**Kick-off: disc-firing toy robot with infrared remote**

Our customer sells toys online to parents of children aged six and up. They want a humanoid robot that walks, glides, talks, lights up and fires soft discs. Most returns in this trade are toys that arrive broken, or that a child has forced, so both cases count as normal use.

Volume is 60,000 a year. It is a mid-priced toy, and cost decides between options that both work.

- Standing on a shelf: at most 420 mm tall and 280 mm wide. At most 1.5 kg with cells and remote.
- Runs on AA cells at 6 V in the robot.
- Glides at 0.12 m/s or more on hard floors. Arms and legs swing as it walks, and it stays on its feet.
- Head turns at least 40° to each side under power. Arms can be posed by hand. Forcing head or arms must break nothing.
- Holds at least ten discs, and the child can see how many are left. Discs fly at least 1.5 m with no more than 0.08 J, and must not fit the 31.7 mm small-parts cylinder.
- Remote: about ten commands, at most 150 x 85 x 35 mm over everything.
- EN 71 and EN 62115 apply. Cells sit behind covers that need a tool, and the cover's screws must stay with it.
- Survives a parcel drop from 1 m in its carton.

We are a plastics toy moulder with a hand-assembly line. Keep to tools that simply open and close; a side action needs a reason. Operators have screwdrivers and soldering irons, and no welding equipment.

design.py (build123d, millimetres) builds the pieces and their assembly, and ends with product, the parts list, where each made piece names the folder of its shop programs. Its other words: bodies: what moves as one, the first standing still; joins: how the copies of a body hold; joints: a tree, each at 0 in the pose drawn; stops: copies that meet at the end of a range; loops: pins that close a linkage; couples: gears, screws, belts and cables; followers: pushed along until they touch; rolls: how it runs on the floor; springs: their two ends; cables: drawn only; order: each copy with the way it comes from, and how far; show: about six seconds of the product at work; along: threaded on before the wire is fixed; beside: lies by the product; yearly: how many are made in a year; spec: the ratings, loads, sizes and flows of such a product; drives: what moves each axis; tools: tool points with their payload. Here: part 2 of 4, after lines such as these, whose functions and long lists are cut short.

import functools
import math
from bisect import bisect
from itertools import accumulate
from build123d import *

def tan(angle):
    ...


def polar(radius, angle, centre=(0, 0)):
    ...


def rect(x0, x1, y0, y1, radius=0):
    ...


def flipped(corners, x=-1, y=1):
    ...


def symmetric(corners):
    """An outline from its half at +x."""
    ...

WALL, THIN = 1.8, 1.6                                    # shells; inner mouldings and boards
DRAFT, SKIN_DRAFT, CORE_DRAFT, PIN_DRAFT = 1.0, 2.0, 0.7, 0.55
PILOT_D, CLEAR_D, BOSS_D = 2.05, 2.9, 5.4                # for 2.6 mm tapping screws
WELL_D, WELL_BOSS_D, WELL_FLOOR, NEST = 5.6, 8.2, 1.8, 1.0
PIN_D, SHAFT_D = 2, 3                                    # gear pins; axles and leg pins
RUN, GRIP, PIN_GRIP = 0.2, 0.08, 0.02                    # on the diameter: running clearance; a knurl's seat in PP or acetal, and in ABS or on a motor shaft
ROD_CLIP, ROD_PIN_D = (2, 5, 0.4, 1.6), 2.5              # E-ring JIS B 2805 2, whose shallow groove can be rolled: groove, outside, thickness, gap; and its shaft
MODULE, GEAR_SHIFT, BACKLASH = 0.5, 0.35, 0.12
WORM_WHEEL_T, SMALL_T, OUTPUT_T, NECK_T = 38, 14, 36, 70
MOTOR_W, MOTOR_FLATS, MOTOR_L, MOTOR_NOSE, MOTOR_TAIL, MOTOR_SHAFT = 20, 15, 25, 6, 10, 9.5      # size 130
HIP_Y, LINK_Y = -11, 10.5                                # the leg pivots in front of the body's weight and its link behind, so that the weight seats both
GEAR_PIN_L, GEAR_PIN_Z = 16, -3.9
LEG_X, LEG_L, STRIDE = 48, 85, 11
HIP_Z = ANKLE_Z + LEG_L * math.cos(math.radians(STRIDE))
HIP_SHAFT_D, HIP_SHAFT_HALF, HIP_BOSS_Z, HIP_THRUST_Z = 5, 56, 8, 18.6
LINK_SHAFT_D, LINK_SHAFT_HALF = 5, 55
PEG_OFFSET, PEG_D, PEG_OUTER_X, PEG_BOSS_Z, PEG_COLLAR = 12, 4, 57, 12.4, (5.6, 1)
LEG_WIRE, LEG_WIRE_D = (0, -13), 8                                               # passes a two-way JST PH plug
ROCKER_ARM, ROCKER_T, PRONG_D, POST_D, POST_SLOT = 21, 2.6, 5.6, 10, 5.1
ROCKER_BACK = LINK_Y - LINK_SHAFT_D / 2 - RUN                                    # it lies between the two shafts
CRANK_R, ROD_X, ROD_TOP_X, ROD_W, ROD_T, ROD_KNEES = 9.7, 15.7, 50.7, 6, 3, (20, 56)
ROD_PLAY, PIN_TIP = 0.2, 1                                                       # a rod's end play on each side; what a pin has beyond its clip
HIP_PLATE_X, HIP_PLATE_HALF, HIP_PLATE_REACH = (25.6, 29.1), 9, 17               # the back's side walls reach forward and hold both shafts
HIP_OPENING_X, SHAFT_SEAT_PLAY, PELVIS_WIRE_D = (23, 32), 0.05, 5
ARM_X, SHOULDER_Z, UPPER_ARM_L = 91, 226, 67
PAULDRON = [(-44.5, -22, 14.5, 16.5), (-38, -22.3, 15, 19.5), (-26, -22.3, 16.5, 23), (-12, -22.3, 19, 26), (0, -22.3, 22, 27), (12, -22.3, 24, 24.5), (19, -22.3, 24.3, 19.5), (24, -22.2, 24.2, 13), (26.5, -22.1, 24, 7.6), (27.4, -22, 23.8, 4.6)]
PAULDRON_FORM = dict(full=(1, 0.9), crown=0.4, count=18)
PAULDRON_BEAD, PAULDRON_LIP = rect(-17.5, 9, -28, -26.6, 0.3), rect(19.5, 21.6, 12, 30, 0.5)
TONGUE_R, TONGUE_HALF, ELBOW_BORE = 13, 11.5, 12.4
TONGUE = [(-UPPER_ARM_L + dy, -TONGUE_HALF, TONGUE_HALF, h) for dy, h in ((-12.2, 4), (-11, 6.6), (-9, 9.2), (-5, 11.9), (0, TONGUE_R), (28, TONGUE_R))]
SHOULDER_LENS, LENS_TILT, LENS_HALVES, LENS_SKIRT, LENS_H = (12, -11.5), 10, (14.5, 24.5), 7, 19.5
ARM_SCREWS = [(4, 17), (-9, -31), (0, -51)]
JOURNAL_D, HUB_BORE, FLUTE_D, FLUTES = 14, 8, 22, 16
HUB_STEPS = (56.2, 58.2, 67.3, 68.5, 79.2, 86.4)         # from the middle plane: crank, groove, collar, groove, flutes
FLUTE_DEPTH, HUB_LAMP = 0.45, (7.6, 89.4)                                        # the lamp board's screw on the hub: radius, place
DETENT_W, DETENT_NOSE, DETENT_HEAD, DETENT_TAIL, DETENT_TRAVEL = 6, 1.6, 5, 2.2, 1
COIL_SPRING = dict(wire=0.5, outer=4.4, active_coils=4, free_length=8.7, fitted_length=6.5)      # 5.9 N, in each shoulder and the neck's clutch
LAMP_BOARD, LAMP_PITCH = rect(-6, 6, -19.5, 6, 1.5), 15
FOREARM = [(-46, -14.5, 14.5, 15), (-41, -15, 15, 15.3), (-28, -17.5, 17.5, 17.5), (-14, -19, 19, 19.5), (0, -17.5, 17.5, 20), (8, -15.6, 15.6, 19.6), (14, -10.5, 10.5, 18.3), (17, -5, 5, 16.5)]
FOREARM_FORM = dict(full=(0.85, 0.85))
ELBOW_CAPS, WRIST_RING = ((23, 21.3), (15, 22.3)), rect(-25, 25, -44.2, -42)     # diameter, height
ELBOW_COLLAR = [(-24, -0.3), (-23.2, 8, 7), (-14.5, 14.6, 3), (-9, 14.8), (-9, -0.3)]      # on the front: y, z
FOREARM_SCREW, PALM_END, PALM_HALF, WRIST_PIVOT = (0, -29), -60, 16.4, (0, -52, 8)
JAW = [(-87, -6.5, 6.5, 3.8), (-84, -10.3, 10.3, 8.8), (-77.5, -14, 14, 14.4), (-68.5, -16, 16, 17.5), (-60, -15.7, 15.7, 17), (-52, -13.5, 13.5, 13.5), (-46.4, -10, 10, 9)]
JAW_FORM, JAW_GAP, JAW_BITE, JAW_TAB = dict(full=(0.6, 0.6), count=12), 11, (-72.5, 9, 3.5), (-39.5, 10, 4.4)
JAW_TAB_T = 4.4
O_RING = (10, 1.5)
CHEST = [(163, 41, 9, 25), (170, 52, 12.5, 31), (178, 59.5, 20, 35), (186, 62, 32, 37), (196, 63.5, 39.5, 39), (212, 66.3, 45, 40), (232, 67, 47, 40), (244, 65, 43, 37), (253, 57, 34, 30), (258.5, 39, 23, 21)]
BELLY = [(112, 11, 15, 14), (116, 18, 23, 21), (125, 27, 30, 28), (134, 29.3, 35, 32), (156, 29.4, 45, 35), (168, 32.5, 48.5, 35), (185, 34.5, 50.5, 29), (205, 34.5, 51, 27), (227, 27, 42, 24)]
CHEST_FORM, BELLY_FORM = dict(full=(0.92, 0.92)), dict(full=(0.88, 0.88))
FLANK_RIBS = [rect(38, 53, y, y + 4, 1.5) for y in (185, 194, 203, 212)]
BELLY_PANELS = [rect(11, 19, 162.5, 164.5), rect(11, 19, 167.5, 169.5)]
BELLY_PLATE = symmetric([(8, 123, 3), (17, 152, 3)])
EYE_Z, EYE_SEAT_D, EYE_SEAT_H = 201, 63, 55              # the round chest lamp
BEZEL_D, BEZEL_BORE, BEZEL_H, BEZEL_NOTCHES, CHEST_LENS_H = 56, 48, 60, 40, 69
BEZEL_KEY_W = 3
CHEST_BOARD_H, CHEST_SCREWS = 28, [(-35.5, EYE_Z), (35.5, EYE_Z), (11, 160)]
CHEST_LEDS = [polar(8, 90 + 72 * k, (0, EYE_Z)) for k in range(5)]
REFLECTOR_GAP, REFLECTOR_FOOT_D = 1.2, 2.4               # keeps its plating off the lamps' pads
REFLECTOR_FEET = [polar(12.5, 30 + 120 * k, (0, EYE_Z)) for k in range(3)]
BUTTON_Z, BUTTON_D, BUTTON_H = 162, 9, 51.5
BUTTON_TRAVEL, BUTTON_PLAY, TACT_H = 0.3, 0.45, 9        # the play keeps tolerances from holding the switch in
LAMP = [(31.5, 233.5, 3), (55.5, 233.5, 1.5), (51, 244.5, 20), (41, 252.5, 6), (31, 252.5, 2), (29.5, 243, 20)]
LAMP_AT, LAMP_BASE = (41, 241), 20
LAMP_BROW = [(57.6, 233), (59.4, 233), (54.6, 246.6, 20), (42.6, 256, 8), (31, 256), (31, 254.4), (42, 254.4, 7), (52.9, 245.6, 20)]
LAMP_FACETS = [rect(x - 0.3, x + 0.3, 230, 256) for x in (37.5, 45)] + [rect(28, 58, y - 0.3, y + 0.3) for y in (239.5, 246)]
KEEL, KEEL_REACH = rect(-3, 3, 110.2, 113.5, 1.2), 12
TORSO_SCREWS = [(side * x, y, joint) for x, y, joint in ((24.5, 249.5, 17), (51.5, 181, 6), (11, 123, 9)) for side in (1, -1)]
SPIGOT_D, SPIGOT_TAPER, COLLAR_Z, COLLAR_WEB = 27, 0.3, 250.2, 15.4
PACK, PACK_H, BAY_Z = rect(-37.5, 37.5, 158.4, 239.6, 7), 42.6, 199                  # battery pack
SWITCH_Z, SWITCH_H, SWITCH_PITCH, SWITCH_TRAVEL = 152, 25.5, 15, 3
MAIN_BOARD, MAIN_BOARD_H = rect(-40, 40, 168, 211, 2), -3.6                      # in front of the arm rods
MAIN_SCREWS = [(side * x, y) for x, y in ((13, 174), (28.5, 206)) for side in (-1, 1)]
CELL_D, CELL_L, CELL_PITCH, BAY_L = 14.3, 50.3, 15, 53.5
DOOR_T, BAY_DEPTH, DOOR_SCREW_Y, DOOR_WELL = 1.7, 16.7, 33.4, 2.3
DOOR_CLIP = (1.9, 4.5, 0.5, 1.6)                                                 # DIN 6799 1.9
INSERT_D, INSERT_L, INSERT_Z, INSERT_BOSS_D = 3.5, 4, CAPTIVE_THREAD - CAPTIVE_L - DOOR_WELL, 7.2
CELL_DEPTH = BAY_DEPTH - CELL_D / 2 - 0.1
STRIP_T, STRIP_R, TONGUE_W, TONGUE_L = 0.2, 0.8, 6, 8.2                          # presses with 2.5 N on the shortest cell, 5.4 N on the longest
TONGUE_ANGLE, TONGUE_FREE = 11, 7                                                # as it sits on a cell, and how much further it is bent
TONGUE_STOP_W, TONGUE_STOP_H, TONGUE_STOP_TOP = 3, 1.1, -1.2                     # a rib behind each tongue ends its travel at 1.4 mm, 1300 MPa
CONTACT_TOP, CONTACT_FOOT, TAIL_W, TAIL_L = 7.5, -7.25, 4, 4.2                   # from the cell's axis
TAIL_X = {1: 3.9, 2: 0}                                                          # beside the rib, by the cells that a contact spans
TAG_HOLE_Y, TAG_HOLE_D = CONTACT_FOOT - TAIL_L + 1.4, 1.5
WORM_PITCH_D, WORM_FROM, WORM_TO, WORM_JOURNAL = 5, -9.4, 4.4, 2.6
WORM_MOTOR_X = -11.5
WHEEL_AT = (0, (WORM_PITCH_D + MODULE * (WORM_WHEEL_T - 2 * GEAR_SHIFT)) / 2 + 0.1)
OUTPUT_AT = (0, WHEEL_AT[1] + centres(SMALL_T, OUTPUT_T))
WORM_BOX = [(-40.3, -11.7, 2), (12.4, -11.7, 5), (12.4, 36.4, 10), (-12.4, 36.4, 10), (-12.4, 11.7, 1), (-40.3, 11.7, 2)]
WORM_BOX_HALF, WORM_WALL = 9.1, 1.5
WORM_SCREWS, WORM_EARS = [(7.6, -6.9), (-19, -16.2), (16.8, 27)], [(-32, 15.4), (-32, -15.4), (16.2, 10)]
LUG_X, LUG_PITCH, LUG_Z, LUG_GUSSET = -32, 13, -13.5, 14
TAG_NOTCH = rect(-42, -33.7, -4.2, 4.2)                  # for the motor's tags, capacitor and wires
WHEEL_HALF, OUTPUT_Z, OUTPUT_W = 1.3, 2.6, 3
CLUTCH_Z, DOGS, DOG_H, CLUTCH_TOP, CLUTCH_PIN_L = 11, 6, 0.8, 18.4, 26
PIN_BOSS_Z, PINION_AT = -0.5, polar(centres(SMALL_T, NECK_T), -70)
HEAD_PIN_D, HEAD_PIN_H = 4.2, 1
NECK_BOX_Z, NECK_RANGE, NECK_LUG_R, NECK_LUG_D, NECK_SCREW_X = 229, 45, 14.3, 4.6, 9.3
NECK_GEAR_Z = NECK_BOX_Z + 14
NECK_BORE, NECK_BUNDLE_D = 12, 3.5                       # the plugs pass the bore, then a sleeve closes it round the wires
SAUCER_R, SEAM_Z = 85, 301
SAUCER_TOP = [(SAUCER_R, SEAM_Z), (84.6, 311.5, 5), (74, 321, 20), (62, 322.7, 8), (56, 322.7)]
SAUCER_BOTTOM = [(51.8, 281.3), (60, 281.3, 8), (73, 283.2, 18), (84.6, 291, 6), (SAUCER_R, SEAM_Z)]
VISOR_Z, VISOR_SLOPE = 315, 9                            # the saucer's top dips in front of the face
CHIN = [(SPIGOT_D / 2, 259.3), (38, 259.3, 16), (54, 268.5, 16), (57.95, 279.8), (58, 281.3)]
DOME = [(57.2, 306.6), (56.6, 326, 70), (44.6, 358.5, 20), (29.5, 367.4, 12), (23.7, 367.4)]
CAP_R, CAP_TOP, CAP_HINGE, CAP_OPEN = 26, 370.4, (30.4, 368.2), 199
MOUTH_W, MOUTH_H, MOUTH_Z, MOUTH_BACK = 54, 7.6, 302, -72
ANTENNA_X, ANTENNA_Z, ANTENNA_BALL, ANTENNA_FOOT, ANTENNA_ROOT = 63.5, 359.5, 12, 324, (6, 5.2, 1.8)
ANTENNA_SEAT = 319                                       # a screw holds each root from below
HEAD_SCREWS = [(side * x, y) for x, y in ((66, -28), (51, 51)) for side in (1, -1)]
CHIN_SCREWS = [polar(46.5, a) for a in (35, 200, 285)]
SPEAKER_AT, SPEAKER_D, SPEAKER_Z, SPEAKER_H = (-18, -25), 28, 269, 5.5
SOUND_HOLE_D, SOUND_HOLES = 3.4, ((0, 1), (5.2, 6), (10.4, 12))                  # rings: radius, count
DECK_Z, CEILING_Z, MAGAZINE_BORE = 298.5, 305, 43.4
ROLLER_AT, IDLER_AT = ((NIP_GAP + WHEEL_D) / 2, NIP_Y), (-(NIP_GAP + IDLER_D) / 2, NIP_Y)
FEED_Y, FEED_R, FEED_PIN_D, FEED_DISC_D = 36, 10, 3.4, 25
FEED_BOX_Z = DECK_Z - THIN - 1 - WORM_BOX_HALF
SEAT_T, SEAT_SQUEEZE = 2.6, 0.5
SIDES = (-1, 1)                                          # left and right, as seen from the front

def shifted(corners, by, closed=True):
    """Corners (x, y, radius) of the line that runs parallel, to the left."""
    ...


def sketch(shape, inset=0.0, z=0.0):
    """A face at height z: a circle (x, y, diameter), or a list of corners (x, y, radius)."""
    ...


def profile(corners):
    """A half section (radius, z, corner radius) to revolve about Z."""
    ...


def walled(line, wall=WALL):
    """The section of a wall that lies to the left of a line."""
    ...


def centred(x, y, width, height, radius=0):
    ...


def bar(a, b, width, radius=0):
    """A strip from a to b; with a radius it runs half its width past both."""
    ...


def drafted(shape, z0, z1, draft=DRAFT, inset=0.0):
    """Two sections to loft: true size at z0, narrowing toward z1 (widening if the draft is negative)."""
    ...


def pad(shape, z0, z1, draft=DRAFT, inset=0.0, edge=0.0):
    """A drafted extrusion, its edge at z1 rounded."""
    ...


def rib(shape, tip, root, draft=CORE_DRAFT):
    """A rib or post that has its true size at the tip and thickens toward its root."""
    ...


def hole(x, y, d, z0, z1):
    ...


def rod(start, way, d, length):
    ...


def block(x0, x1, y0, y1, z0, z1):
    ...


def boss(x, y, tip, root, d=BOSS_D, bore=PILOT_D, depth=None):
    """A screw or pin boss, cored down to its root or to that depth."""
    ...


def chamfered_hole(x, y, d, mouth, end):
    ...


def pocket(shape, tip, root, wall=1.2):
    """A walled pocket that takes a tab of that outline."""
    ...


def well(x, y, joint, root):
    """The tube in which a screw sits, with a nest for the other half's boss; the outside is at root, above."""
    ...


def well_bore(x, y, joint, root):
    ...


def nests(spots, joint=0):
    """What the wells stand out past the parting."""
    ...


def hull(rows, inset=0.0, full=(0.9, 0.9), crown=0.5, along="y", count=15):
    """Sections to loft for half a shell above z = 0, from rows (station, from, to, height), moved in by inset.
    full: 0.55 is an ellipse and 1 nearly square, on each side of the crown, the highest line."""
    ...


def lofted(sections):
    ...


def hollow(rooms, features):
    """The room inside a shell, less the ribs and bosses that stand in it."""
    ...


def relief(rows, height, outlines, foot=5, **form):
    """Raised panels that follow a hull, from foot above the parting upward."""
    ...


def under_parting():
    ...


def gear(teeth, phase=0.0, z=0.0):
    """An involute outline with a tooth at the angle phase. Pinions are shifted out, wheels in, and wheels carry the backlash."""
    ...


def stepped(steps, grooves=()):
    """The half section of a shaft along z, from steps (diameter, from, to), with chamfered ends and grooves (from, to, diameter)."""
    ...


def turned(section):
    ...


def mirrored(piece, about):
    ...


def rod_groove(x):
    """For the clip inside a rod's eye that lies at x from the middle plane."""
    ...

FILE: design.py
def make_rocker():
    """A see-saw: each pair of prongs takes the peg of one leg. Two keys in the post's slot keep it near level until the pegs come."""
    spread, hub_l = (PEG_D + PRONG_D) / 2 + 0.25, ROCKER_BACK - HIP_Y - HIP_SHAFT_D / 2 - RUN
    prongs = [(x * ROCKER_ARM, y * spread) for x in (1, -1) for y in (1, -1)]
    keys = [rib(centred(side * POST_D / 2, 0, 2.4, POST_SLOT - 1.5), hub_l - 3, hub_l) for side in SIDES]
    with BuildPart() as rocker:
        loft(drafted(centred(0, 0, 2 * ROCKER_ARM + 4, 12.8, 1), 0, ROCKER_T), ruled=True)
        add([rib((x, y, PRONG_D), 10.5, 0, PIN_DRAFT) for x, y in prongs] + [rib((0, 0, POST_D + 4.2), hub_l, 0)])
        add([rib((0, 0, POST_D + 0.3), hub_l, 0, PIN_DRAFT).cut(*keys)] + [pad((x, y, 2.2), 0, 8.5, PIN_DRAFT) for x, y in prongs], mode=Mode.SUBTRACT)
    return rocker.part


def rod_length():
    return math.hypot(SHOULDER_Z - HIP_Z, HIP_Y + PEG_OFFSET - CRANK_R)


def make_arm_rod():
    """Cranked outward between the pelvis and the shoulder. It goes on peg and crank pin from the inside, and a clip keeps each eye."""
    top, out, t = rod_length(), ROD_TOP_X - ROD_X, ROD_T / 2
    line = [(-6, -t), (ROD_KNEES[0], -t, 6), (ROD_KNEES[1], out - t, 6), (top + 5, out - t)]
    with BuildPart() as link:
        extrude(Plane.YZ.offset(-6) * sketch(walled(line, ROD_T)), 12, dir=(1, 0, 0))
        add(pad(centred(0, top / 2, ROD_W + 0.4, top + ROD_W + 0.4, ROD_W / 2), -t, out + t, PIN_DRAFT), mode=Mode.INTERSECT)
        add([chamfered_hole(0, y, ROD_PIN_D + RUN, z + t, z - t) for y, z in ((0, 0), (top, out))], mode=Mode.SUBTRACT)
    return link.part


def crank_pin_section(*grooves):
    """Along z from the middle plane; it stops on the floor of its hole in the hub."""
    return stepped([(ROD_PIN_D, rod_groove(ROD_TOP_X)[0] - PIN_TIP, HUB_STEPS[1] - 1)], grooves)


def make_crank_pin():
    return turned(crank_pin_section(rod_groove(ROD_TOP_X)))


# ---- Arms
def half_round(x0, x1, y, d):
    """A bore along x on the parting."""
    return rod((x0, y, 0), (1, 0, 0), d, x1 - x0)


def lens_place():
    return Pos(*SHOULDER_LENS) * Rot(0, 0, -LENS_TILT) * Rot(0, 90, 0)


def oval(inset, z):
    return Face(Wire([Edge.make_ellipse(LENS_HALVES[0] - inset, LENS_HALVES[1] - inset, Plane((0, 0, z)))]))


def lens_sections(inset):
    a, b = LENS_HALVES[0] - 0.2 - inset, LENS_HALVES[1] - 0.2 - inset
    rise = LENS_H - LENS_SKIRT - inset
    return [Face(Wire([Edge.make_ellipse(a * f, b * f, Plane((0, 0, LENS_SKIRT + rise * h)))])) for f, h in ((1, 0), (0.95, 0.25), (0.82, 0.53), (0.62, 0.77), (0.38, 0.92), (0.12, 1))]


@functools.cache
def upper_arm_skin():
    with BuildPart() as skin:
        loft(hull(PAULDRON, **PAULDRON_FORM))
        add(relief(PAULDRON, 0.9, [PAULDRON_BEAD, PAULDRON_LIP], -0.3, **PAULDRON_FORM))
        add(lofted(hull(TONGUE, 0.01, full=(1, 1), count=12)))
        add(under_parting(), mode=Mode.SUBTRACT)
    return skin.part


def detent_places():
    """x of the plunger, y of its nose, y of its spring's seat."""
    nose = FLUTE_DEPTH - FLUTE_D / 2
    return (HUB_STEPS[4] + HUB_STEPS[5]) / 2 - ARM_X + 0.4, nose, nose - DETENT_HEAD - COIL_SPRING["fitted_length"]


def upper_arm_half(fastenings):
    rib_x, (x, nose, seat) = HUB_STEPS[4] - ARM_X - 0.2, detent_places()
    inside = [rib(rect(rib_x - 1.3, rib_x, -10.6, 24), 0, 30, PIN_DRAFT), rib(centred(0, -UPPER_ARM_L, 3, 19), 0, 20)]
    inside += [rib(rect(-24, rib_x - 0.5, y, y + 1.2), 0, 30, PIN_DRAFT) for y in (-10.2, 9)] + [pocket(rect(x - 3.8, x + 3.8, seat, nose - 3.3), 0, 30)]
    guides = [pad(centred(x, nose - 2.7, DETENT_W + 0.4, 2.4), -1, DETENT_NOSE + 0.1, 0), rod((x, seat - 2, 0), (0, 1, 0), DETENT_TAIL + RUN, 2.5)]
    inside += [Pos(*SHOULDER_LENS) * Rot(0, 0, -LENS_TILT) * rib(shape, tip, 30) for shape, tip in ((rect(-1.5, -0.3, -4, 4), LENS_HALVES[0] - 3), (rect(1.65, 2.8, -17, 17), 5))]
    rooms = [lofted(hull(PAULDRON, WALL, **PAULDRON_FORM)), lofted(hull(TONGUE, WALL + 0.1, full=(1, 1), count=12))]
    window = lens_place() * Solid.extrude(oval(-0.25, 1.35), (0, 0, 20))
    with BuildPart() as half:
        add(upper_arm_skin())
        add(hollow(rooms, inside + fastenings), mode=Mode.SUBTRACT)
        add([half_round(-25, rib_x + 1, 0, JOURNAL_D + 0.3), half_round(-15, 15, -UPPER_ARM_L, ELBOW_BORE), window, *guides], mode=Mode.SUBTRACT)
    return half.part


@functools.cache
def make_upper_arm_front_right():
    with BuildPart() as front:
        add(upper_arm_half([boss(x, y, 0, 30) for x, y in ARM_SCREWS]))
    return front.part


@functools.cache
def make_upper_arm_back_right():
    with BuildPart() as back:
        add(upper_arm_half([well(u, v, 0, 30) for u, v in ARM_SCREWS]))
        add(nests(ARM_SCREWS))
        add([cut for u, v in ARM_SCREWS for cut in well_bore(u, v, 0, 30)], mode=Mode.SUBTRACT)
        mirror(about=Plane.XY, mode=Mode.REPLACE)
    return back.part


def make_upper_arm_front_left():
    return mirrored(make_upper_arm_front_right(), Plane.YZ)


def make_upper_arm_back_left():
    return mirrored(make_upper_arm_back_right(), Plane.YZ)


def make_shoulder_lens():
    with BuildPart() as lens:
        loft([oval(0, 0), oval(0.2, LENS_SKIRT)], ruled=True)
        loft(lens_sections(0))
        extrude(oval(-1.1, 0), 1.3, dir=(0, 0, 1))
        room = Solid.make_loft([oval(1.4, -1).outer_wire(), oval(1.7, LENS_SKIRT).outer_wire()], ruled=True)
        add(room.fuse(lofted(lens_sections(1.5))), mode=Mode.SUBTRACT)
    return lens.part


def make_shoulder_hub():
    """Along z from the robot's middle plane; the crank pin and the lamp's screw lie toward +x. The lamp stays with the hub, so posing the arm twists no wire."""
    back, crank, collar, arm, flutes, end = HUB_STEPS
    r, (lamp_x, lamp_z), boss_z = JOURNAL_D / 2, HUB_LAMP, ROD_TOP_X + ROD_T / 2 + ROD_PLAY
    with BuildPart() as hub:
        revolve(profile([(HUB_BORE / 2, back), (CRANK_R + 3.5, back), (CRANK_R + 3.5, crank), (r, crank), (r, collar), (r + 3, collar), (r + 3, arm), (r, arm), (r, flutes),
                         (FLUTE_D / 2, flutes), (FLUTE_D / 2 - 0.08, end), (FLUTE_D / 2 - 4.6, end), (FLUTE_D / 2 - 4.7, flutes + 2), (HUB_BORE / 2 + 0.3, flutes + 2)]), Axis.Z)
        add([pad((*polar(FLUTE_D / 2 - FLUTE_DEPTH + 1.95, 360 * k / FLUTES), 3.8), flutes, end, -PIN_DRAFT) for k in range(FLUTES)], mode=Mode.SUBTRACT)
        add([pad((CRANK_R, 0, 6), back, boss_z), rib((lamp_x, 0, BOSS_D - 0.2), lamp_z, flutes + 1.5)])
        add([pad((0, side * 7.6, 2.6), end - 2, lamp_z + THIN) for side in SIDES])
        add([chamfered_hole(CRANK_R, 0, ROD_PIN_D - GRIP, boss_z, crank - 1), pad((lamp_x, 0, PILOT_D), lamp_z, lamp_z - 7.4, PIN_DRAFT)], mode=Mode.SUBTRACT)
    return hub.part


def make_detent_plunger():
    """Its nose at the origin, its stem toward -y; the stem's shoulder ends its travel."""
    stem = DETENT_HEAD + COIL_SPRING["fitted_length"] - DETENT_TRAVEL
    head = [(-DETENT_NOSE, -DETENT_HEAD), (DETENT_NOSE, -DETENT_HEAD), (DETENT_NOSE, 0, DETENT_NOSE - 0.02), (-DETENT_NOSE, 0, DETENT_NOSE - 0.02)]
    with BuildPart() as plunger:
        for side in SIDES:
            loft(drafted(head, 0, side * DETENT_W / 2, PIN_DRAFT), ruled=True)
        add([rod((0, 1 - DETENT_HEAD, 0), (0, -1, 0), 3, stem - DETENT_HEAD + 1), rod((0, -stem, 0), (0, -1, 0), DETENT_TAIL, DETENT_TRAVEL + 1.8)])
    return plunger.part


def forearm_half(fastenings):
    """The palm lies between the jaws, whose tabs pass beside it into pockets."""
    tab_y, tab_reach, tab_w = JAW_TAB
    edge, palm = TONGUE_R + 0.25, bar((0, -38), (0, PALM_END), JAW_GAP - 0.4, 4)
    inside = [pocket(centred(side * (JAW_GAP + JAW_TAB_T) / 2, tab_y, JAW_TAB_T + 0.4, tab_w + 0.4), tab_reach - 4.5, 30) for side in SIDES]
    with BuildPart() as half:
        loft(hull(FOREARM, **FOREARM_FORM))
        add([*relief(FOREARM, 0.8, [WRIST_RING], -0.3, **FOREARM_FORM), lofted(hull(FOREARM, -0.9, **FOREARM_FORM)) & (Plane.YZ * pad(ELBOW_COLLAR, -25, -5, 0))])
        add([*(pad((0, 0, d), 10, top, SKIN_DRAFT, edge=0.7) for d, top in ELBOW_CAPS), pad(palm, -0.3, PALM_HALF, edge=0.8), pad(WRIST_PIVOT, PALM_HALF - 1, PALM_HALF + 2, 8, edge=0.8)])
        add([under_parting(), pad([(edge, 30), (-30, 30), (-30, -edge), (edge, -edge, edge - 0.8)], -1, TONGUE_HALF + 0.5)], mode=Mode.SUBTRACT)
        add(hollow([lofted(hull(FOREARM, WALL, **FOREARM_FORM)), pad(rect(-3.6, 3.6, PALM_END - 3.6, -43, 2.4), -0.6, PALM_HALF - 2.4)], inside + fastenings), mode=Mode.SUBTRACT)
        add([pad(centred(side * (JAW_GAP + JAW_TAB_T) / 2, -45, JAW_TAB_T + 0.4, 4), -1, 5.3) for side in SIDES], mode=Mode.SUBTRACT)
    return half.part


def make_forearm_shell():
    seat = O_RING[1] / 2 + 0.4
    with BuildPart() as shell:
        add(forearm_half([boss(*FOREARM_SCREW, 0, 30)]))
        add([pad((0, 0, ELBOW_BORE - 0.2), 19.5, seat, PIN_DRAFT).cut(pad((0, 0, 9.2), seat, 18.5, PIN_DRAFT)), boss(0, 0, seat, 19)])
        mirror(about=Plane.XY, mode=Mode.REPLACE)
    return shell.part


def make_forearm_cover():
    """Its elbow peg has a neck for the friction ring."""
    seat = O_RING[1] / 2 + 0.4
    with BuildPart() as cover:
        add(forearm_half([well(*FOREARM_SCREW, 0, 30)]))
        add([pad((0, 0, ELBOW_BORE - 0.2), 19.5, seat, PIN_DRAFT), hole(0, 0, O_RING[0], -seat, seat)] + nests([FOREARM_SCREW]))
        add(well_bore(*FOREARM_SCREW, 0, 30) + [pad((0, 0, 7.4), WELL_FLOOR - seat + 0.5, 30, -CORE_DRAFT), hole(0, 0, CLEAR_D, -2, 3)], mode=Mode.SUBTRACT)
    return cover.part


def make_jaw():
    y, radius, depth = JAW_BITE
    tab_y, tab_reach, tab_w = JAW_TAB
    with BuildPart() as jaw:
        loft(hull(JAW, **JAW_FORM))
        add(under_parting(), mode=Mode.SUBTRACT)
        add(hollow([lofted(hull(JAW, THIN, **JAW_FORM))], [rib(shape, 0, 20) for shape in both([rect(3.7, 4.8, -56, -46)])]), mode=Mode.SUBTRACT)
        loft(drafted(symmetric([(5, -47.4), (5, tab_y - tab_w / 2), (tab_reach, tab_y - tab_w / 2), (tab_reach, tab_y + tab_w / 2)]), 0, JAW_TAB_T), ruled=True)
        add(rod((-20, y, depth - radius), (1, 0, 0), 2 * radius, 40), mode=Mode.SUBTRACT)
    return jaw.part


# ---- Torso
def torso_rows(rows, column):
    return [(row[0], -row[1], row[1], row[column]) for row in rows]


def both(shapes):
    return [s for shape in shapes for s in (shape, flipped(shape))]


def torso_half(column, collar, outside, rooms, inside):
    """Chest and belly as one shell, with the collars for neck and shoulders and the notches for the legs' wires."""
    chest, belly = torso_rows(CHEST, column), torso_rows(BELLY, column)
    rib_x = HUB_STEPS[1] + 0.25
    webs = [rect(rib_x + 0.5, 70, SHOULDER_Z + y, SHOULDER_Z + y + 1.2) for y in (-11, 9.8)] + [rect(COLLAR_WEB, COLLAR_WEB + 1.2, COLLAR_Z + 0.5, 260)]
    inside = inside + [rib(shape, 0, 50, PIN_DRAFT) for shape in both([rect(rib_x, rib_x + 1.2, SHOULDER_Z - 12, SHOULDER_Z + 12), *webs]) + [rect(-collar, collar, COLLAR_Z, COLLAR_Z + 1.2)]]
    hips = [half_round(x, x + 15, HIP_Z + LEG_WIRE[1], PELVIS_WIRE_D) for x in (20, -35)]
    collars = [half_round(x, x + 18, SHOULDER_Z, JOURNAL_D + 0.3) for x in (54, -72)]
    collars += [rod((0, y, 0), (0, 1, 0), SPIGOT_D + RUN - less, 6) for y, less in ((COLLAR_Z - 3, SPIGOT_TAPER / 2), (COLLAR_Z + 3.5, 0))]
    with BuildPart() as half:
        loft(hull(chest, **CHEST_FORM))
        add(lofted(hull(belly, 0.02, **BELLY_FORM)))
        add([*outside, pad(KEEL, -0.4, KEEL_REACH, SKIN_DRAFT, edge=0.7)])
        add(under_parting(), mode=Mode.SUBTRACT)
        add(hollow([lofted(hull(chest, 2, **CHEST_FORM)), lofted(hull(belly, 2.1, **BELLY_FORM))] + rooms, inside), mode=Mode.SUBTRACT)
        add(hips + collars, mode=Mode.SUBTRACT)
    return half.part


def neck_stop():
    """An angled rib that hangs from the collar; the neck gear's lug meets its edge."""
    (x, y), low, web = polar(NECK_LUG_R, 180 - NECK_RANGE - 2), NECK_GEAR_Z - 3, -COLLAR_WEB - 0.1
    return rib([(web - 1.2, low), (x + 3, low), (x + 3, low + 1.6), (web, low + 1.6), (web, COLLAR_Z + 0.3), (web - 1.2, COLLAR_Z + 0.3)], y + NECK_LUG_D / 2, 50, PIN_DRAFT)


def hip_plate_outline(way, play=0.0):
    """Seen from the side; way is +1 in the front's frame and -1 in the back's."""
    half = [(HIP_PLATE_HALF + 0.15, -way), (HIP_PLATE_HALF - 2.5, way * HIP_PLATE_REACH, 4)]
    return Plane.YZ * pad([(HIP_Z + y, *rest) for y, *rest in symmetric(half)], -35, 35, 0, -play)


def hip_plate_section(side):
    inner, outer = HIP_PLATE_X
    return flipped([(inner, HIP_Z - HIP_PLATE_HALF - 0.3), (outer - 1.5, HIP_Z - HIP_PLATE_HALF - 0.3), (outer, HIP_Z - 3), (outer, HIP_Z + HIP_PLATE_HALF + 0.3), (inner, HIP_Z + HIP_PLATE_HALF + 0.3)], side)


def clutch_pin_notch():
    """The neck's collar also holds the top of the clutch pin, against the push of the teeth."""
    x, z, r = PINION_AT[0], -PINION_AT[1], PIN_D / 2 + 0.05
    return Plane.XZ * pad([(x - r - 0.8, 9), (x + r + 0.8, 9), (x + r - 0.07, z + r, r - 0.1), (x - r + 0.07, z + r, r - 0.1)], -COLLAR_Z - 2.5, 1 - COLLAR_Z, 0)


def make_torso_front():
    panels = relief(torso_rows(CHEST, 2), 1.2, both([*FLANK_RIBS, LAMP_BROW]), **CHEST_FORM) + relief(torso_rows(BELLY, 2), 1.1, both(BELLY_PANELS) + [BELLY_PLATE], **BELLY_FORM)
    seat = pad((0, EYE_Z, EYE_SEAT_D + 1), 36, EYE_SEAT_H, SKIN_DRAFT, edge=1.2)
    lamps = [(side * LAMP_AT[0], LAMP_AT[1] - LAMP_PITCH) for side in (1, -1)]
    inside = [boss(x, y, joint, 55) for x, y, joint in TORSO_SCREWS] + [boss(x, y, LAMP_BASE + THIN, 55) for x, y in lamps]
    inside += [boss(x, y, CHEST_BOARD_H, 55) for x, y in CHEST_SCREWS]
    inside += [rib((0, BUTTON_Z, BUTTON_D + 3), CHEST_BOARD_H + TACT_H + 4 + BUTTON_PLAY, 55), neck_stop()]
    with BuildPart() as front:
        add(torso_half(2, 19, [*panels, seat], [pad((0, EYE_Z, EYE_SEAT_D - 2.4), 30, EYE_SEAT_H - WALL)], inside))
        add([hole(0, EYE_Z, BEZEL_D + 0.4, 50, 60), pad(centred(0, EYE_Z - BEZEL_D / 2, BEZEL_KEY_W + 0.4, 2.8), 52, 60), pad((0, BUTTON_Z, BUTTON_D + 0.6), 38, 55, CORE_DRAFT), hip_plate_outline(1, 0.1), clutch_pin_notch()], mode=Mode.SUBTRACT)
        add([pad(shape, LAMP_BASE, 55, DRAFT, -0.25) for shape in both([LAMP])], mode=Mode.SUBTRACT)
    return front.part


def cell_places(cells):
    return [(k - (cells - 1) / 2) * CELL_PITCH for k in range(cells)]


def bay_contacts(cells):
    """(x, end, cells that it spans): the cells lie in series, with both single contacts at the lower end."""
    xs = cell_places(cells)
    return [(xs[0], -1, 1), (xs[-1], -1, 1)] + [((xs[k] + xs[k + 1]) / 2, 1 - 2 * (k % 2), 2) for k in range(cells - 1)]


def door_outline(cells):
    return centred(0, 0, cells * CELL_PITCH + 6, 2 * DOOR_SCREW_Y + 9, 4)


def bay_outline(cells):
    return centred(0, 0, cells * CELL_PITCH + 0.4, BAY_L)


def bay_body(cells):
    """What a bay fills of the room behind its door."""
    seat = -DOOR_WELL - DOOR_T
    bosses = [rib((0, side * DOOR_SCREW_Y, d), tip, 0) for side in SIDES for d, tip in ((INSERT_BOSS_D, INSERT_Z - INSERT_L - 2), (WELL_BOSS_D + 3, seat - THIN))]
    return [pad(bay_outline(cells), -BAY_DEPTH - THIN, 1, -CORE_DRAFT, -THIN), pad(door_outline(cells), -DOOR_T - THIN, 1, -CORE_DRAFT, -0.6)] + bosses


def bay_cuts(cells):
    ribs = [rib(centred(x, 0, 1, 36), 3 - BAY_DEPTH, -BAY_DEPTH - 1) for x in cell_places(cells - 1)]
    ribs += [rib(centred(x, end * BAY_L / 2, TONGUE_STOP_W, 2 * TONGUE_STOP_H), TONGUE_STOP_TOP - CELL_DEPTH, -BAY_DEPTH - 1, PIN_DRAFT) for x in cell_places(cells) for end in SIDES]
    room = pad(bay_outline(cells), -BAY_DEPTH, 2, -PIN_DRAFT).cut(*ribs)
    slots = [pad(centred(x - end * TAIL_X[span], end * (BAY_L / 2 - 0.5), TAIL_W, 1), -BAY_DEPTH - 3, 1 - BAY_DEPTH, 0) for x, end, span in bay_contacts(cells)]
    seat, ys = -DOOR_WELL - DOOR_T, (DOOR_SCREW_Y, -DOOR_SCREW_Y)
    wells = [cut for y in ys for cut in (rib((0, y, WELL_BOSS_D + RUN), seat, 0), rib((0, y, DOOR_CLIP[1] + 0.5), INSERT_Z, seat), hole(0, y, INSERT_D, INSERT_Z, INSERT_Z - INSERT_L - 0.6))]
    return [room.fuse(*slots), pad(door_outline(cells), -DOOR_T, 2, -DRAFT, -0.2)] + wells

def bay_door(cells):
    with BuildPart() as door:
        loft(drafted(door_outline(cells), 0, -DOOR_T), ruled=True)
        add([pad(centred(0, y, cells * CELL_PITCH - 4, 1.2), -DOOR_T, CELL_D / 2 + 0.15 - CELL_DEPTH) for y in (-14, 14)])
        add([rib((0, side * DOOR_SCREW_Y, WELL_BOSS_D - 0.1), -DOOR_WELL - DOOR_T, -1) for side in SIDES])
        add([cut for side in SIDES for cut in (rib((0, side * DOOR_SCREW_Y, WELL_D), -DOOR_WELL, 1), hole(0, side * DOOR_SCREW_Y, CLEAR_D, -6, 0))], mode=Mode.SUBTRACT)
    return door.part


def make_battery_door():
    return bay_door(4)


def contact_outline(cells):
    half, neck, barb = cells * CELL_PITCH / 2 - 0.7, TAIL_W / 2 - 0.05, CONTACT_FOOT - THIN - 0.15
    tail = [(neck - 0.3, CONTACT_FOOT - TAIL_L, 0.5), (neck + 0.4, barb - 0.4), (neck + 0.4, barb), (neck, barb), (neck, CONTACT_FOOT)]
    plate = symmetric([(half, CONTACT_FOOT, 0.5), (half, CONTACT_TOP, 0.8)])
    return [(TAIL_X[cells] + x, *rest) for x, *rest in flipped(tail)[::-1] + tail] + plate


def tongue_root():
    return TONGUE_L - 2.2


def tongue_slot(x):
    """The cut that frees a tongue on three sides, open below for the rib behind it."""
    a, b, c, root = TONGUE_W / 2, TONGUE_W / 2 + 0.8, TONGUE_STOP_W / 2 + 0.2, tongue_root()
    return [(x + u, v) for u, v in symmetric([(c, CONTACT_FOOT - 0.3), (c, root - TONGUE_L - 0.8), (b, root - TONGUE_L - 0.8), (b, root + 0.3), (a, root + 0.3), (a, root - TONGUE_L)])]


def contact(cells):
    """A plate with a sprung tongue for each cell, and a barbed tail that is also its solder tag."""
    bend = math.radians(TONGUE_ANGLE)
    knee = tongue_root() - (STRIP_R + STRIP_T) * math.tan(bend / 2)
    free = TONGUE_L - bend * (STRIP_R + 0.43 * STRIP_T) + (STRIP_R + STRIP_T) * math.tan(bend / 2)
    tongue = walled([(knee - free * math.cos(bend), free * math.sin(bend)), (knee, 0, STRIP_R + STRIP_T), (tongue_root() + 0.5, 0)], STRIP_T)
    xs = cell_places(cells)
    with BuildPart() as plate:
        extrude(sketch(contact_outline(cells)), STRIP_T, dir=(0, 0, 1))
        add([pad(shape, -1, 1, 0) for x in xs for shape in (tongue_slot(x), rect(x - TONGUE_W / 2, x + TONGUE_W / 2, tongue_root() - TONGUE_L, tongue_root() + 0.3))], mode=Mode.SUBTRACT)
        for x in xs:
            extrude(Plane.YZ.offset(x - TONGUE_W / 2) * sketch(tongue), TONGUE_W, dir=(1, 0, 0))
        add(hole(TAIL_X[cells], TAG_HOLE_Y, TAG_HOLE_D, -1, 1), mode=Mode.SUBTRACT)
    return plate.part


def make_contact_tag():
    return contact(1)


def make_contact_bridge():
    return contact(2)


def rocker_post():
    """Slotted for both shafts, on which its two halves rest; the upright gusset is the rocker's shoulder."""
    tip, floor = HIP_Y - 2, LINK_Y + LINK_SHAFT_D / 2 + RUN
    post = rib((0, HIP_Z, POST_D), tip, 40, PIN_DRAFT).fuse(rib(centred(0, HIP_Z, 1.2, 16), ROCKER_BACK + 0.05, 40), rib(centred(0, HIP_Z, 22, 1.2), floor, 40))
    return post.cut(pad(centred(0, HIP_Z, 14, POST_SLOT), floor, tip - 1, -PIN_DRAFT), pad((0, HIP_Z, POST_SLOT - 0.2), floor, 40, PIN_DRAFT))


@functools.cache
def torso_back_shell():
    """Built outside up, then mirrored behind the parting."""
    bay, bay_floor = Pos(0, BAY_Z, PACK_H), PACK_H - BAY_DEPTH - 0.8
    lugs = [(worm_place() * Pos(LUG_X, y, LUG_Z)).position for y in (LUG_PITCH / 2, -LUG_PITCH / 2)]
    inside = [rib((x, y, WELL_BOSS_D + 0.6), 0, 50) for x, y, _ in TORSO_SCREWS] + [bay * solid for solid in bay_body(4)] + [neck_stop(), rocker_post()]
    inside += [boss(p.X, p.Z, p.Y + THIN / 2, bay_floor) for p in lugs] + [rib(hip_plate_section(side), 0, 30, PIN_DRAFT) for side in SIDES]
    inside += [boss(side * SWITCH_PITCH / 2, SWITCH_Z, SWITCH_H, 40, 4.4, 1.7) for side in (1, -1)]
    with BuildPart() as back:
        add(torso_half(3, 21, [pad(PACK, -0.5, PACK_H, edge=1.5)], [pad(PACK, -0.8, PACK_H - 2, inset=2)], inside))
        add((rocker_post() & under_parting()).solids() + [pad(hip_plate_section(side), 0, -HIP_PLATE_REACH - 1, CORE_DRAFT) & hip_plate_outline(-1) for side in SIDES])
        add([boss(x, y, MAIN_BOARD_H + THIN, bay_floor, depth=20) for x, y in MAIN_SCREWS])
        add([pad((x, y, WELL_BOSS_D + 0.4), 0.5, -joint - NEST, PIN_DRAFT) for x, y, joint in TORSO_SCREWS])
        add([cut for x, y, joint in TORSO_SCREWS for cut in well_bore(x, y, -joint, 50)], mode=Mode.SUBTRACT)
        add([bay * cut for cut in bay_cuts(4)], mode=Mode.SUBTRACT)
        add([pad(centred(0, SWITCH_Z, 4 + SWITCH_TRAVEL, 4), 28, 45, 0)], mode=Mode.SUBTRACT)
        mirror(about=Plane.XY, mode=Mode.REPLACE)
    return back.part


def hip_openings(side):
    """Through a side of the pelvis: the window for the leg's peg, and a seat with a lead-in for each shaft."""
    rise, z, (start, end) = PEG_OFFSET * math.sin(math.radians(STRIDE)) + PEG_D / 2 + 0.6, -HIP_Y - PEG_OFFSET, HIP_OPENING_X
    window = pad(centred(HIP_Z, z + 0.1, 2 * rise, PEG_D + 1.4, 2.2), side * start, side * end, -PIN_DRAFT)
    mouth, r = HIP_PLATE_X[1] - 0.9, (HIP_SHAFT_D + SHAFT_SEAT_PLAY) / 2
    seat = Solid.revolve(profile([(0, side * start), (r, side * start), (r, side * mouth), (r + 1, side * (mouth + 1)), (r + 1, side * end), (0, side * end)]), 360, Axis.Z)
    return [Plane.YZ * opening for opening in (window, Pos(HIP_Z, -HIP_Y) * seat, Pos(HIP_Z, -LINK_Y) * seat)]


def make_torso_back():
    with BuildPart() as back:
        add(torso_back_shell())
        add([opening for side in SIDES for opening in hip_openings(side)], mode=Mode.SUBTRACT)
    return back.part


def make_chest_bezel():
    r, bore, back = BEZEL_D / 2, BEZEL_BORE / 2, EYE_SEAT_H - WALL - 0.05
    with BuildPart() as bezel:
        revolve(profile([(r + 1.4, back - 1.4), (r + 1.4, back), (r, back), (r - 0.1, BEZEL_H - 1.5), (r - 1.8, BEZEL_H, 0.6), (bore + 0.5, BEZEL_H), (bore, BEZEL_H - 0.6), (bore, BEZEL_H - 2.4), (r - 1.7, BEZEL_H - 2.4), (r - 1.55, back - 1.4)]), Axis.Z)
        add(pad(centred(0, -r, BEZEL_KEY_W, 2.2), back, back + THIN))
        add([pad((*polar(r, 360 * k / BEZEL_NOTCHES), 2), BEZEL_H - 2, BEZEL_H + 1, -5) for k in range(BEZEL_NOTCHES)], mode=Mode.SUBTRACT)
    return bezel.part


def make_chest_lens():
    r, seat = BEZEL_BORE / 2 - 0.2, BEZEL_H - 2.45
    with BuildPart() as lens:
        revolve(profile([(r + 2.2, seat - 1.5), (r + 2.2, seat), (r, seat), (r - 0.1, BEZEL_H + 1, 3), (r / 2, CHEST_LENS_H, 30), (0, CHEST_LENS_H),
                         (0, CHEST_LENS_H - THIN), (r / 2 - 0.5, CHEST_LENS_H - THIN, 28.4), (r - 0.1 - THIN, BEZEL_H + 0.2, 1.4), (r - THIN + 0.1, seat - 1.5)]), Axis.Z)
    return lens.part


def make_reflector():
    """The chest board presses its rim on lens and bezel through three feet, which stand on bare laminate; vanes part the lamps."""
    base, knee, rim = CHEST_BOARD_H + REFLECTOR_GAP, CHEST_BOARD_H + 12, BEZEL_H - 3.95
    with BuildPart() as reflector:
        revolve(profile([(0, base), (14, base), (16.5, knee), (25.7, rim - 1.6), (25.9, rim), (24.3, rim), (15, knee + 0.5), (12.8, base + THIN), (0, base + THIN)]), Axis.Z)
        add([pad((0, 0, 4.2), base + 1, knee + 2, edge=1.2)] + [rib((x, y - EYE_Z, REFLECTOR_FOOT_D), CHEST_BOARD_H, base, SKIN_DRAFT) for x, y in REFLECTOR_FEET])
        add([rib(bar(polar(1.5, 54 + 72 * k), polar(12.4, 54 + 72 * k), 1), base + 6, base + 1) for k in range(5)])
        add([hole(x, y - EYE_Z, 4.2, base - 1, base + THIN) for x, y in CHEST_LEDS], mode=Mode.SUBTRACT)
    return reflector.part


def make_button():
    r, stem, flange = BUTTON_D / 2, CHEST_BOARD_H + TACT_H, CHEST_BOARD_H + TACT_H + 4
    with BuildPart() as button:
        revolve(profile([(0, stem), (1.2, stem), (1.35, BUTTON_H - 2), (r - 1.4, BUTTON_H - 2.6), (r - 1.25, flange - 1.3), (r + 1.4, flange - 1.3), (r + 1.4, flange), (r + 0.05, flange), (r - 0.1, BUTTON_H, 3), (0, BUTTON_H)]), Axis.Z)
    return button.part


@functools.cache
def make_lamp_lens_right():
    chest, (x, y) = torso_rows(CHEST, 2), LAMP_AT
    with BuildPart() as lens:
        loft(drafted(LAMP, LAMP_BASE, 55), ruled=True)
        add(lofted(hull(chest, -0.7, **CHEST_FORM)), mode=Mode.INTERSECT)
        add([(pad(line, LAMP_BASE, 55, -PIN_DRAFT) & pad(LAMP, LAMP_BASE, 55, inset=1.6)).cut(lofted(hull(chest, -0.35, **CHEST_FORM))) for line in LAMP_FACETS], mode=Mode.SUBTRACT)
        add(pad(LAMP, LAMP_BASE - 1, 55, inset=1.3) & lofted(hull(chest, 0.9, **CHEST_FORM)), mode=Mode.SUBTRACT)
        add(pad([(x - 4, y - LAMP_PITCH - 3.6, 3), (x + 4, y - LAMP_PITCH - 3.6, 3), (x + 4, LAMP[0][1] + 0.8), (x - 4, LAMP[0][1] + 0.8)], LAMP_BASE, LAMP_BASE + THIN))
        add(hole(x, y - LAMP_PITCH, CLEAR_D, 0, 30), mode=Mode.SUBTRACT)
    return lens.part


def make_lamp_lens_left():
    return mirrored(make_lamp_lens_right(), Plane.YZ)


# ---- Worm gearbox
def worm_place():
    """In the torso, its pinion in front of the neck gear."""
    return Pos(*PINION_AT, NECK_BOX_Z) * Rot(0, 0, -90) * Pos(0, -OUTPUT_AT[1])


def feed_place():
    return Pos(0, FEED_Y - OUTPUT_AT[1], FEED_BOX_Z)


def worm_tray(inside):
    """Half of the box above z = 0, with the cradles for the motor and the worm's end."""
    roof = WORM_BOX_HALF - WORM_WALL
    walls = [rect(WORM_MOTOR_X + 0.1, WORM_MOTOR_X + 1.2, -11, 7), rect(WORM_TO + 0.3, WORM_TO + 1.7, -11, 2.8), rect(WORM_MOTOR_X - MOTOR_L - 1.3, WORM_MOTOR_X - MOTOR_L - 0.2, -11, 11)]
    with BuildPart() as tray:
        loft(drafted(WORM_BOX, 0, WORM_BOX_HALF, CORE_DRAFT), ruled=True)
        add([pad((x, y, WELL_BOSS_D + 1.6), 0, WORM_BOX_HALF, CORE_DRAFT) for x, y in WORM_SCREWS[1:]])
        add(hollow([pad(WORM_BOX, -1, roof, CORE_DRAFT, WORM_WALL - 0.1)], [rib(wall, 0, roof + 1) for wall in walls] + inside), mode=Mode.SUBTRACT)
        add([half_round(WORM_MOTOR_X - 1, WORM_MOTOR_X + 3, 0, MOTOR_NOSE + 0.1), half_round(WORM_TO, WORM_TO + 2.5, 0, WORM_JOURNAL + RUN), half_round(-42, WORM_MOTOR_X - MOTOR_L + 1, 0, MOTOR_TAIL + RUN)], mode=Mode.SUBTRACT)
    return tray.part


def make_worm_case():
    """Built outside up, then mirrored under the parting; its gusseted lug hangs on two bosses of the torso."""
    roof = WORM_BOX_HALF - WORM_WALL
    pins = [rib((*WHEEL_AT, 4.6), WHEEL_HALF + 0.2, roof + 1), rib((*OUTPUT_AT, 4.9), -PIN_BOSS_Z, roof + 1)]
    pins += [rib(shape, WHEEL_HALF + 0.8, roof + 1) for shape in (centred(*OUTPUT_AT, 26, 1.1), rect(-0.55, 0.55, WHEEL_AT[1], 38))]
    slots = [Plane.YZ * pad(centred(y, 3 - LUG_Z - CLEAR_D / 2, CLEAR_D, 6, 1.4), LUG_X - 2, LUG_X + 2, 0) for y in (LUG_PITCH / 2, -LUG_PITCH / 2)]
    slope = Plane.XZ * pad([(LUG_X - 1, roof), (LUG_X + LUG_GUSSET + 4, roof), (LUG_X - 1, 2 - LUG_Z)], -12, 12, 0)
    with BuildPart() as case:
        add(worm_tray([rib((*WORM_SCREWS[0], WELL_BOSS_D), 0, roof + 1), *pins]))
        add(pad(centred(LUG_X, 0, THIN + 0.1, LUG_PITCH + 8.6), WORM_BOX_HALF, 2 - LUG_Z, PIN_DRAFT))
        add([pad(centred(LUG_X + LUG_GUSSET / 2, k * (LUG_PITCH / 2 + 3.4), LUG_GUSSET, 1.2), WORM_BOX_HALF, 2 - LUG_Z, PIN_DRAFT) & slope for k in (-1, 0, 1)])
        add(pad(TAG_NOTCH, WORM_BOX_HALF + 0.5, -1, -PIN_DRAFT), mode=Mode.SUBTRACT)
        add([cut for x, y in WORM_SCREWS for cut in well_bore(x, y, 0, WORM_BOX_HALF)[:2]] + slots, mode=Mode.SUBTRACT)
        add([chamfered_hole(*spot, PIN_D - PIN_GRIP, mouth, roof + 0.4) for spot, mouth in ((WHEEL_AT, WHEEL_HALF + 0.2), (OUTPUT_AT, -PIN_BOSS_Z))], mode=Mode.SUBTRACT)
        mirror(about=Plane.XY, mode=Mode.REPLACE)
    return case.part


def make_worm_lid():
    roof = WORM_BOX_HALF - WORM_WALL
    with BuildPart() as lid:
        add(worm_tray([rib((*WORM_SCREWS[0], BOSS_D + 2), 0, roof + 1)]))
        add([pad(centred(x, y, 8, 8, 2), 0, THIN) for x, y in WORM_EARS])
        add([pad((x, y, PILOT_D), 0, roof, PIN_DRAFT) for x, y in WORM_SCREWS] + [hole(x, y, CLEAR_D, -1, 3) for x, y in WORM_EARS], mode=Mode.SUBTRACT)
        add([hole(*OUTPUT_AT, MODULE * OUTPUT_T + 1.4, 6, 12), hole(*WHEEL_AT, PIN_D + 0.1, 6, GEAR_PIN_L - roof - 0.3)], mode=Mode.SUBTRACT)
        add([pad((x, y, 7.4), -0.1, roof - 2).cut(rib((x, y, 4.8), -0.2, roof)) for x, y in WORM_SCREWS[1:]], mode=Mode.SUBTRACT)
    return lid.part


def make_worm():
    """One start, right hand, along z from the motor's end."""
    lead, length, r = math.pi * MODULE, WORM_TO - WORM_FROM, WORM_PITCH_D / 2
    root, tip, start = r - 1.25 * MODULE, r + 0.9 * MODULE, 4.4
    gap = lambda radius: lead / 4 + 0.05 + (radius - r) * tan(20)
    groove = Plane.XZ * sketch([(root, -gap(root)), (tip + 0.05, -gap(tip + 0.05)), (tip + 0.05, gap(tip + 0.05)), (root, gap(root))])
    turn = Solid.sweep(groove, Wire([Edge.make_helix(lead, lead, r)]), is_frenet=True)
    with BuildPart() as worm:
        revolve(profile([(0, 0), (root - 0.02, 0), (root - 0.02, start), (tip, start + 0.6), (tip, length - 0.8), (root - 0.02, length - 0.2), (root - 0.02, length), (WORM_JOURNAL / 2, length), (WORM_JOURNAL / 2, length + 2.2), (0, length + 2.2)]), Axis.Z)
        for k in range(2, 9):
            add(Pos(0, 0, k * lead) * turn, mode=Mode.SUBTRACT)
        add(worm_bore(), mode=Mode.SUBTRACT)
    return worm.part


def worm_bore():
    return chamfered_hole(0, 0, PIN_D - PIN_GRIP, 0, WORM_MOTOR_X + MOTOR_SHAFT - WORM_FROM)


def make_worm_wheel():
    with BuildPart() as wheel:
        extrude(gear(WORM_WHEEL_T, z=-WHEEL_HALF), 2 * WHEEL_HALF, dir=(0, 0, 1))
        extrude(gear(SMALL_T, z=WHEEL_HALF), OUTPUT_Z + OUTPUT_W + 0.4 - WHEEL_HALF, dir=(0, 0, 1))
        add(pad((0, 0, 4.4), OUTPUT_Z + OUTPUT_W, WORM_BOX_HALF - WORM_WALL - 0.2))
        add(chamfered_hole(0, 0, PIN_D + 0.12, -WHEEL_HALF, 8), mode=Mode.SUBTRACT)
    return wheel.part


def dogs(play):
    """Ramps that stand up from the clutch's face."""
    ramp = Plane.YZ * pad(symmetric([(1.25 + play, CLUTCH_Z - 0.2), (0.25 + play, CLUTCH_Z + DOG_H + play)]), 2.2 - 2 * play, 4.2 + 2 * play, 0)
    return [Rot(0, 0, 360 * k / DOGS) * ramp for k in range(DOGS)]


def make_clutch_wheel():
    with BuildPart() as wheel:
        extrude(gear(OUTPUT_T, z=OUTPUT_Z), OUTPUT_W, dir=(0, 0, 1))
        add([pad((0, 0, 9.4), OUTPUT_Z + OUTPUT_W, CLUTCH_Z)] + dogs(0))
        add([hole(0, 0, PIN_D + 0.12, 0, 12), pad((0, 0, COIL_SPRING["outer"] + 0.3), PIN_BOSS_Z + COIL_SPRING["fitted_length"], 2, -DRAFT)], mode=Mode.SUBTRACT)
    return wheel.part


def make_clutch_pinion():
    with BuildPart() as pinion:
        loft(drafted((0, 0, 10.6), CLUTCH_Z + 2.4, CLUTCH_Z), ruled=True)
        extrude(gear(SMALL_T, z=CLUTCH_Z + 2.4), CLUTCH_TOP - CLUTCH_Z - 2.4, dir=(0, 0, 1))
        add(dogs(0.05) + [hole(0, 0, PIN_D + 0.12, 10, 20)], mode=Mode.SUBTRACT)
    return pinion.part


def make_coil_spring():
    """The room that the coil takes, as fitted."""
    outer, wire = COIL_SPRING["outer"] / 2, COIL_SPRING["wire"]
    with BuildPart() as spring:
        revolve(profile(rect(outer - wire, outer, 0, COIL_SPRING["fitted_length"])), Axis.Z)
    return spring.part


def clutch_pin_section():
    """Its collar keeps the clutch together, and its tip lies in the neck's collar."""
    tip = COLLAR_Z + 1.8 - NECK_BOX_Z - CLUTCH_TOP
    return stepped([(PIN_D, -CLUTCH_PIN_L, 0), (HEAD_PIN_D, 0, HEAD_PIN_H), (PIN_D, HEAD_PIN_H, tip)])


def make_clutch_pin():
    return turned(clutch_pin_section())


def make_neck_gear():
    """Screwed under the chin's spigot, it is also the flange that keeps the head on."""
    top, web = COLLAR_Z - 0.25, NECK_GEAR_Z + 2
    with BuildPart() as wheel:
        extrude(gear(NECK_T, phase=-90, z=NECK_GEAR_Z), 3.5, dir=(0, 0, 1))
        add([pad((0, 0, 32), NECK_GEAR_Z + 3, top), pad((-NECK_LUG_R, 0, NECK_LUG_D), NECK_GEAR_Z, NECK_GEAR_Z - 3.6)])
        add([pad((0, 0, SPIGOT_D - SPIGOT_TAPER + 0.05), web, top, -DRAFT), hole(0, 0, NECK_BORE, 240, 250)] + [hole(x, 0, CLEAR_D, 240, 250) for x in (NECK_SCREW_X, -NECK_SCREW_X)], mode=Mode.SUBTRACT)
    return wheel.part


# ---- Head
def filled(line, z):
    """The section between a line and the axis."""
    return line + [(0, line[-1][1]), (0, z)]


def mouth_notch():
    return Plane.XZ * pad(centred(0, MOUTH_Z, MOUTH_W + 3.3, MOUTH_H + 3.3, 2), -MOUTH_BACK + 3, 95, 0)


def mouth_grips(tip, root):
    """Two ribs on each side, between which the mouth's flange slides."""
    return [rib(shape, tip, root) for shape in both([rect(MOUTH_W / 2 + 2, 44, MOUTH_BACK + 0.3, MOUTH_BACK + 1.4), rect(MOUTH_W / 2 + 2, 38, MOUTH_BACK - 3, MOUTH_BACK - 1.9)])]


def make_saucer_top():
    over_visor = lambda inset: Pos(0, -DOME[0][0], VISOR_Z - inset) * Rot(VISOR_SLOPE, 0, 0) * block(-100, 100, -50, 100, 0, 40)
    skirt_r, flange_z = DOME[0][0] + 0.25, DOME[0][1] + THIN + 0.1
    room = Solid.revolve(profile(filled(shifted(SAUCER_TOP, WALL, False), SEAM_Z - 1) + [(SAUCER_R - WALL, SEAM_Z - 1)]), 360, Axis.Z).cut(over_visor(WALL))
    inside = [boss(x, y, DECK_Z, 330) for x, y in HEAD_SCREWS] + [rib((x, 0, 9.8), ANTENNA_SEAT - WELL_FLOOR, 330) for x in (ANTENNA_X, -ANTENNA_X)]
    with BuildPart() as top:
        revolve(profile(filled(SAUCER_TOP, SEAM_Z)), Axis.Z)
        add(over_visor(0), mode=Mode.SUBTRACT)
        add([Solid.make_cone(5.2, 3.8, 4, Plane((x, 0, ANTENNA_FOOT - 4))) for x in (ANTENNA_X, -ANTENNA_X)])
        add(hollow([room], inside + mouth_grips(SEAM_Z, 330) + [rib((0, 0, 2 * skirt_r + 2.8), flange_z, 330)]), mode=Mode.SUBTRACT)
        add([pad((x, y, BOSS_D), DECK_Z, SEAM_Z, -CORE_DRAFT).cut(pad((x, y, PILOT_D), DECK_Z, SEAM_Z, PIN_DRAFT)) for x, y in HEAD_SCREWS])
        add([pad((0, 0, 2 * skirt_r), flange_z - 1, 330, 0.8), mouth_notch()], mode=Mode.SUBTRACT)
        add([cut for x in (ANTENNA_X, -ANTENNA_X) for cut in (pad(centred(x, 0, *ANTENNA_ROOT), ANTENNA_FOOT, ANTENNA_SEAT, CORE_DRAFT, -0.1), hole(x, 0, CLEAR_D, ANTENNA_SEAT - 3, ANTENNA_FOOT))], mode=Mode.SUBTRACT)
    return top.part


def make_saucer_bottom():
    hole_r, floor = SAUCER_BOTTOM[0]
    under = DECK_Z - THIN
    inner = shifted(SAUCER_BOTTOM, WALL, False)
    room = Solid.revolve(profile([(0, floor + WALL)] + inner[1:] + [(SAUCER_R - WALL, SEAM_Z + 1), (0, SEAM_Z + 1)]), 360, Axis.Z)
    ears = [pad(bar(at, (at[0] * 1.15, at[1] * 1.15), 8, 3.9), floor - 1, floor + 3, 0) for at in CHIN_SCREWS]
    with BuildPart() as bottom:
        revolve(profile([(0, floor)] + SAUCER_BOTTOM[1:] + [(0, SEAM_Z)]), Axis.Z)
        add(hollow([room], [rib((x, y, WELL_BOSS_D), under, 275) for x, y in HEAD_SCREWS] + mouth_grips(SEAM_Z, 275)), mode=Mode.SUBTRACT)
        add([pad((x, y, WELL_D), under - WELL_FLOOR, 275, -CORE_DRAFT) for x, y in HEAD_SCREWS] + [hole(x, y, CLEAR_D, floor - 1, under + 1) for x, y in HEAD_SCREWS + CHIN_SCREWS], mode=Mode.SUBTRACT)
        add([hole(0, 0, 2 * hole_r, floor - 1, floor + 3).cut(*ears), mouth_notch()], mode=Mode.SUBTRACT)
    return bottom.part


def launch_motor_face():
    return DECK_Z - THIN


def make_chin():
    spigot_end, rim_z = NECK_GEAR_Z + 2, CHIN[-1][1]
    bore, floor = SPIGOT_D / 2 - 2, CHIN[0][1] + WALL
    inner = shifted(CHIN, WALL, False)
    room = Solid.revolve(profile([(0, floor)] + inner[1:3] + [(CHIN[-1][0] - WALL - 0.1, rim_z), (CHIN[-1][0] - WALL - 0.08, rim_z + 1), (0, rim_z + 1)]), 360, Axis.Z)
    seat = rib((*SPEAKER_AT, SPEAKER_D + 2.8), SPEAKER_Z + 2.5, 255).cut(pad((*SPEAKER_AT, SPEAKER_D + 0.2), SPEAKER_Z, SPEAKER_Z + 3, -DRAFT), pad((*SPEAKER_AT, SPEAKER_D - 2), SPEAKER_Z, 255))
    post = boss(*ROLLER_AT, launch_motor_face() - MOTOR_L - 2 - SEAT_T + SEAT_SQUEEZE, 255, 10.4, 7.6)
    with BuildPart() as chin:
        revolve(profile([(0, spigot_end), ((SPIGOT_D - SPIGOT_TAPER) / 2, spigot_end), (SPIGOT_D / 2, CHIN[0][1] - 0.6), (SPIGOT_D / 2 + 3, CHIN[0][1] - 0.6), (SPIGOT_D / 2 + 3.5, CHIN[0][1]), *CHIN[1:], (0, rim_z)]), Axis.Z)
        add(hollow([room], [boss(x, y, rim_z, 255) for x, y in CHIN_SCREWS] + [seat, post]), mode=Mode.SUBTRACT)
        add(pad((0, 0, 2 * bore), spigot_end - 1, floor + 1, -PIN_DRAFT).cut(*[pad((x, 0, BOSS_D + 0.2), spigot_end - 2, spigot_end + 8.6) for x in (NECK_SCREW_X, -NECK_SCREW_X)]), mode=Mode.SUBTRACT)
        add([pad((x, 0, PILOT_D), spigot_end, spigot_end + 7.2, PIN_DRAFT) for x in (NECK_SCREW_X, -NECK_SCREW_X)], mode=Mode.SUBTRACT)
        add([hole(*polar(r, 360 * k / count, SPEAKER_AT), SOUND_HOLE_D, 255, SPEAKER_Z - 1) for r, count in SOUND_HOLES for k in range(count)], mode=Mode.SUBTRACT)
    return chin.part


def hinge_lug(x0, x1):
    y, z = CAP_HINGE
    return Plane.YZ * pad([(y - 2.3, z - 6), (y + 3.2, z - 6), (y + 2.3, z + 2.3, 2), (y - 2.2, z + 2.3, 2)], x0, x1, 0)
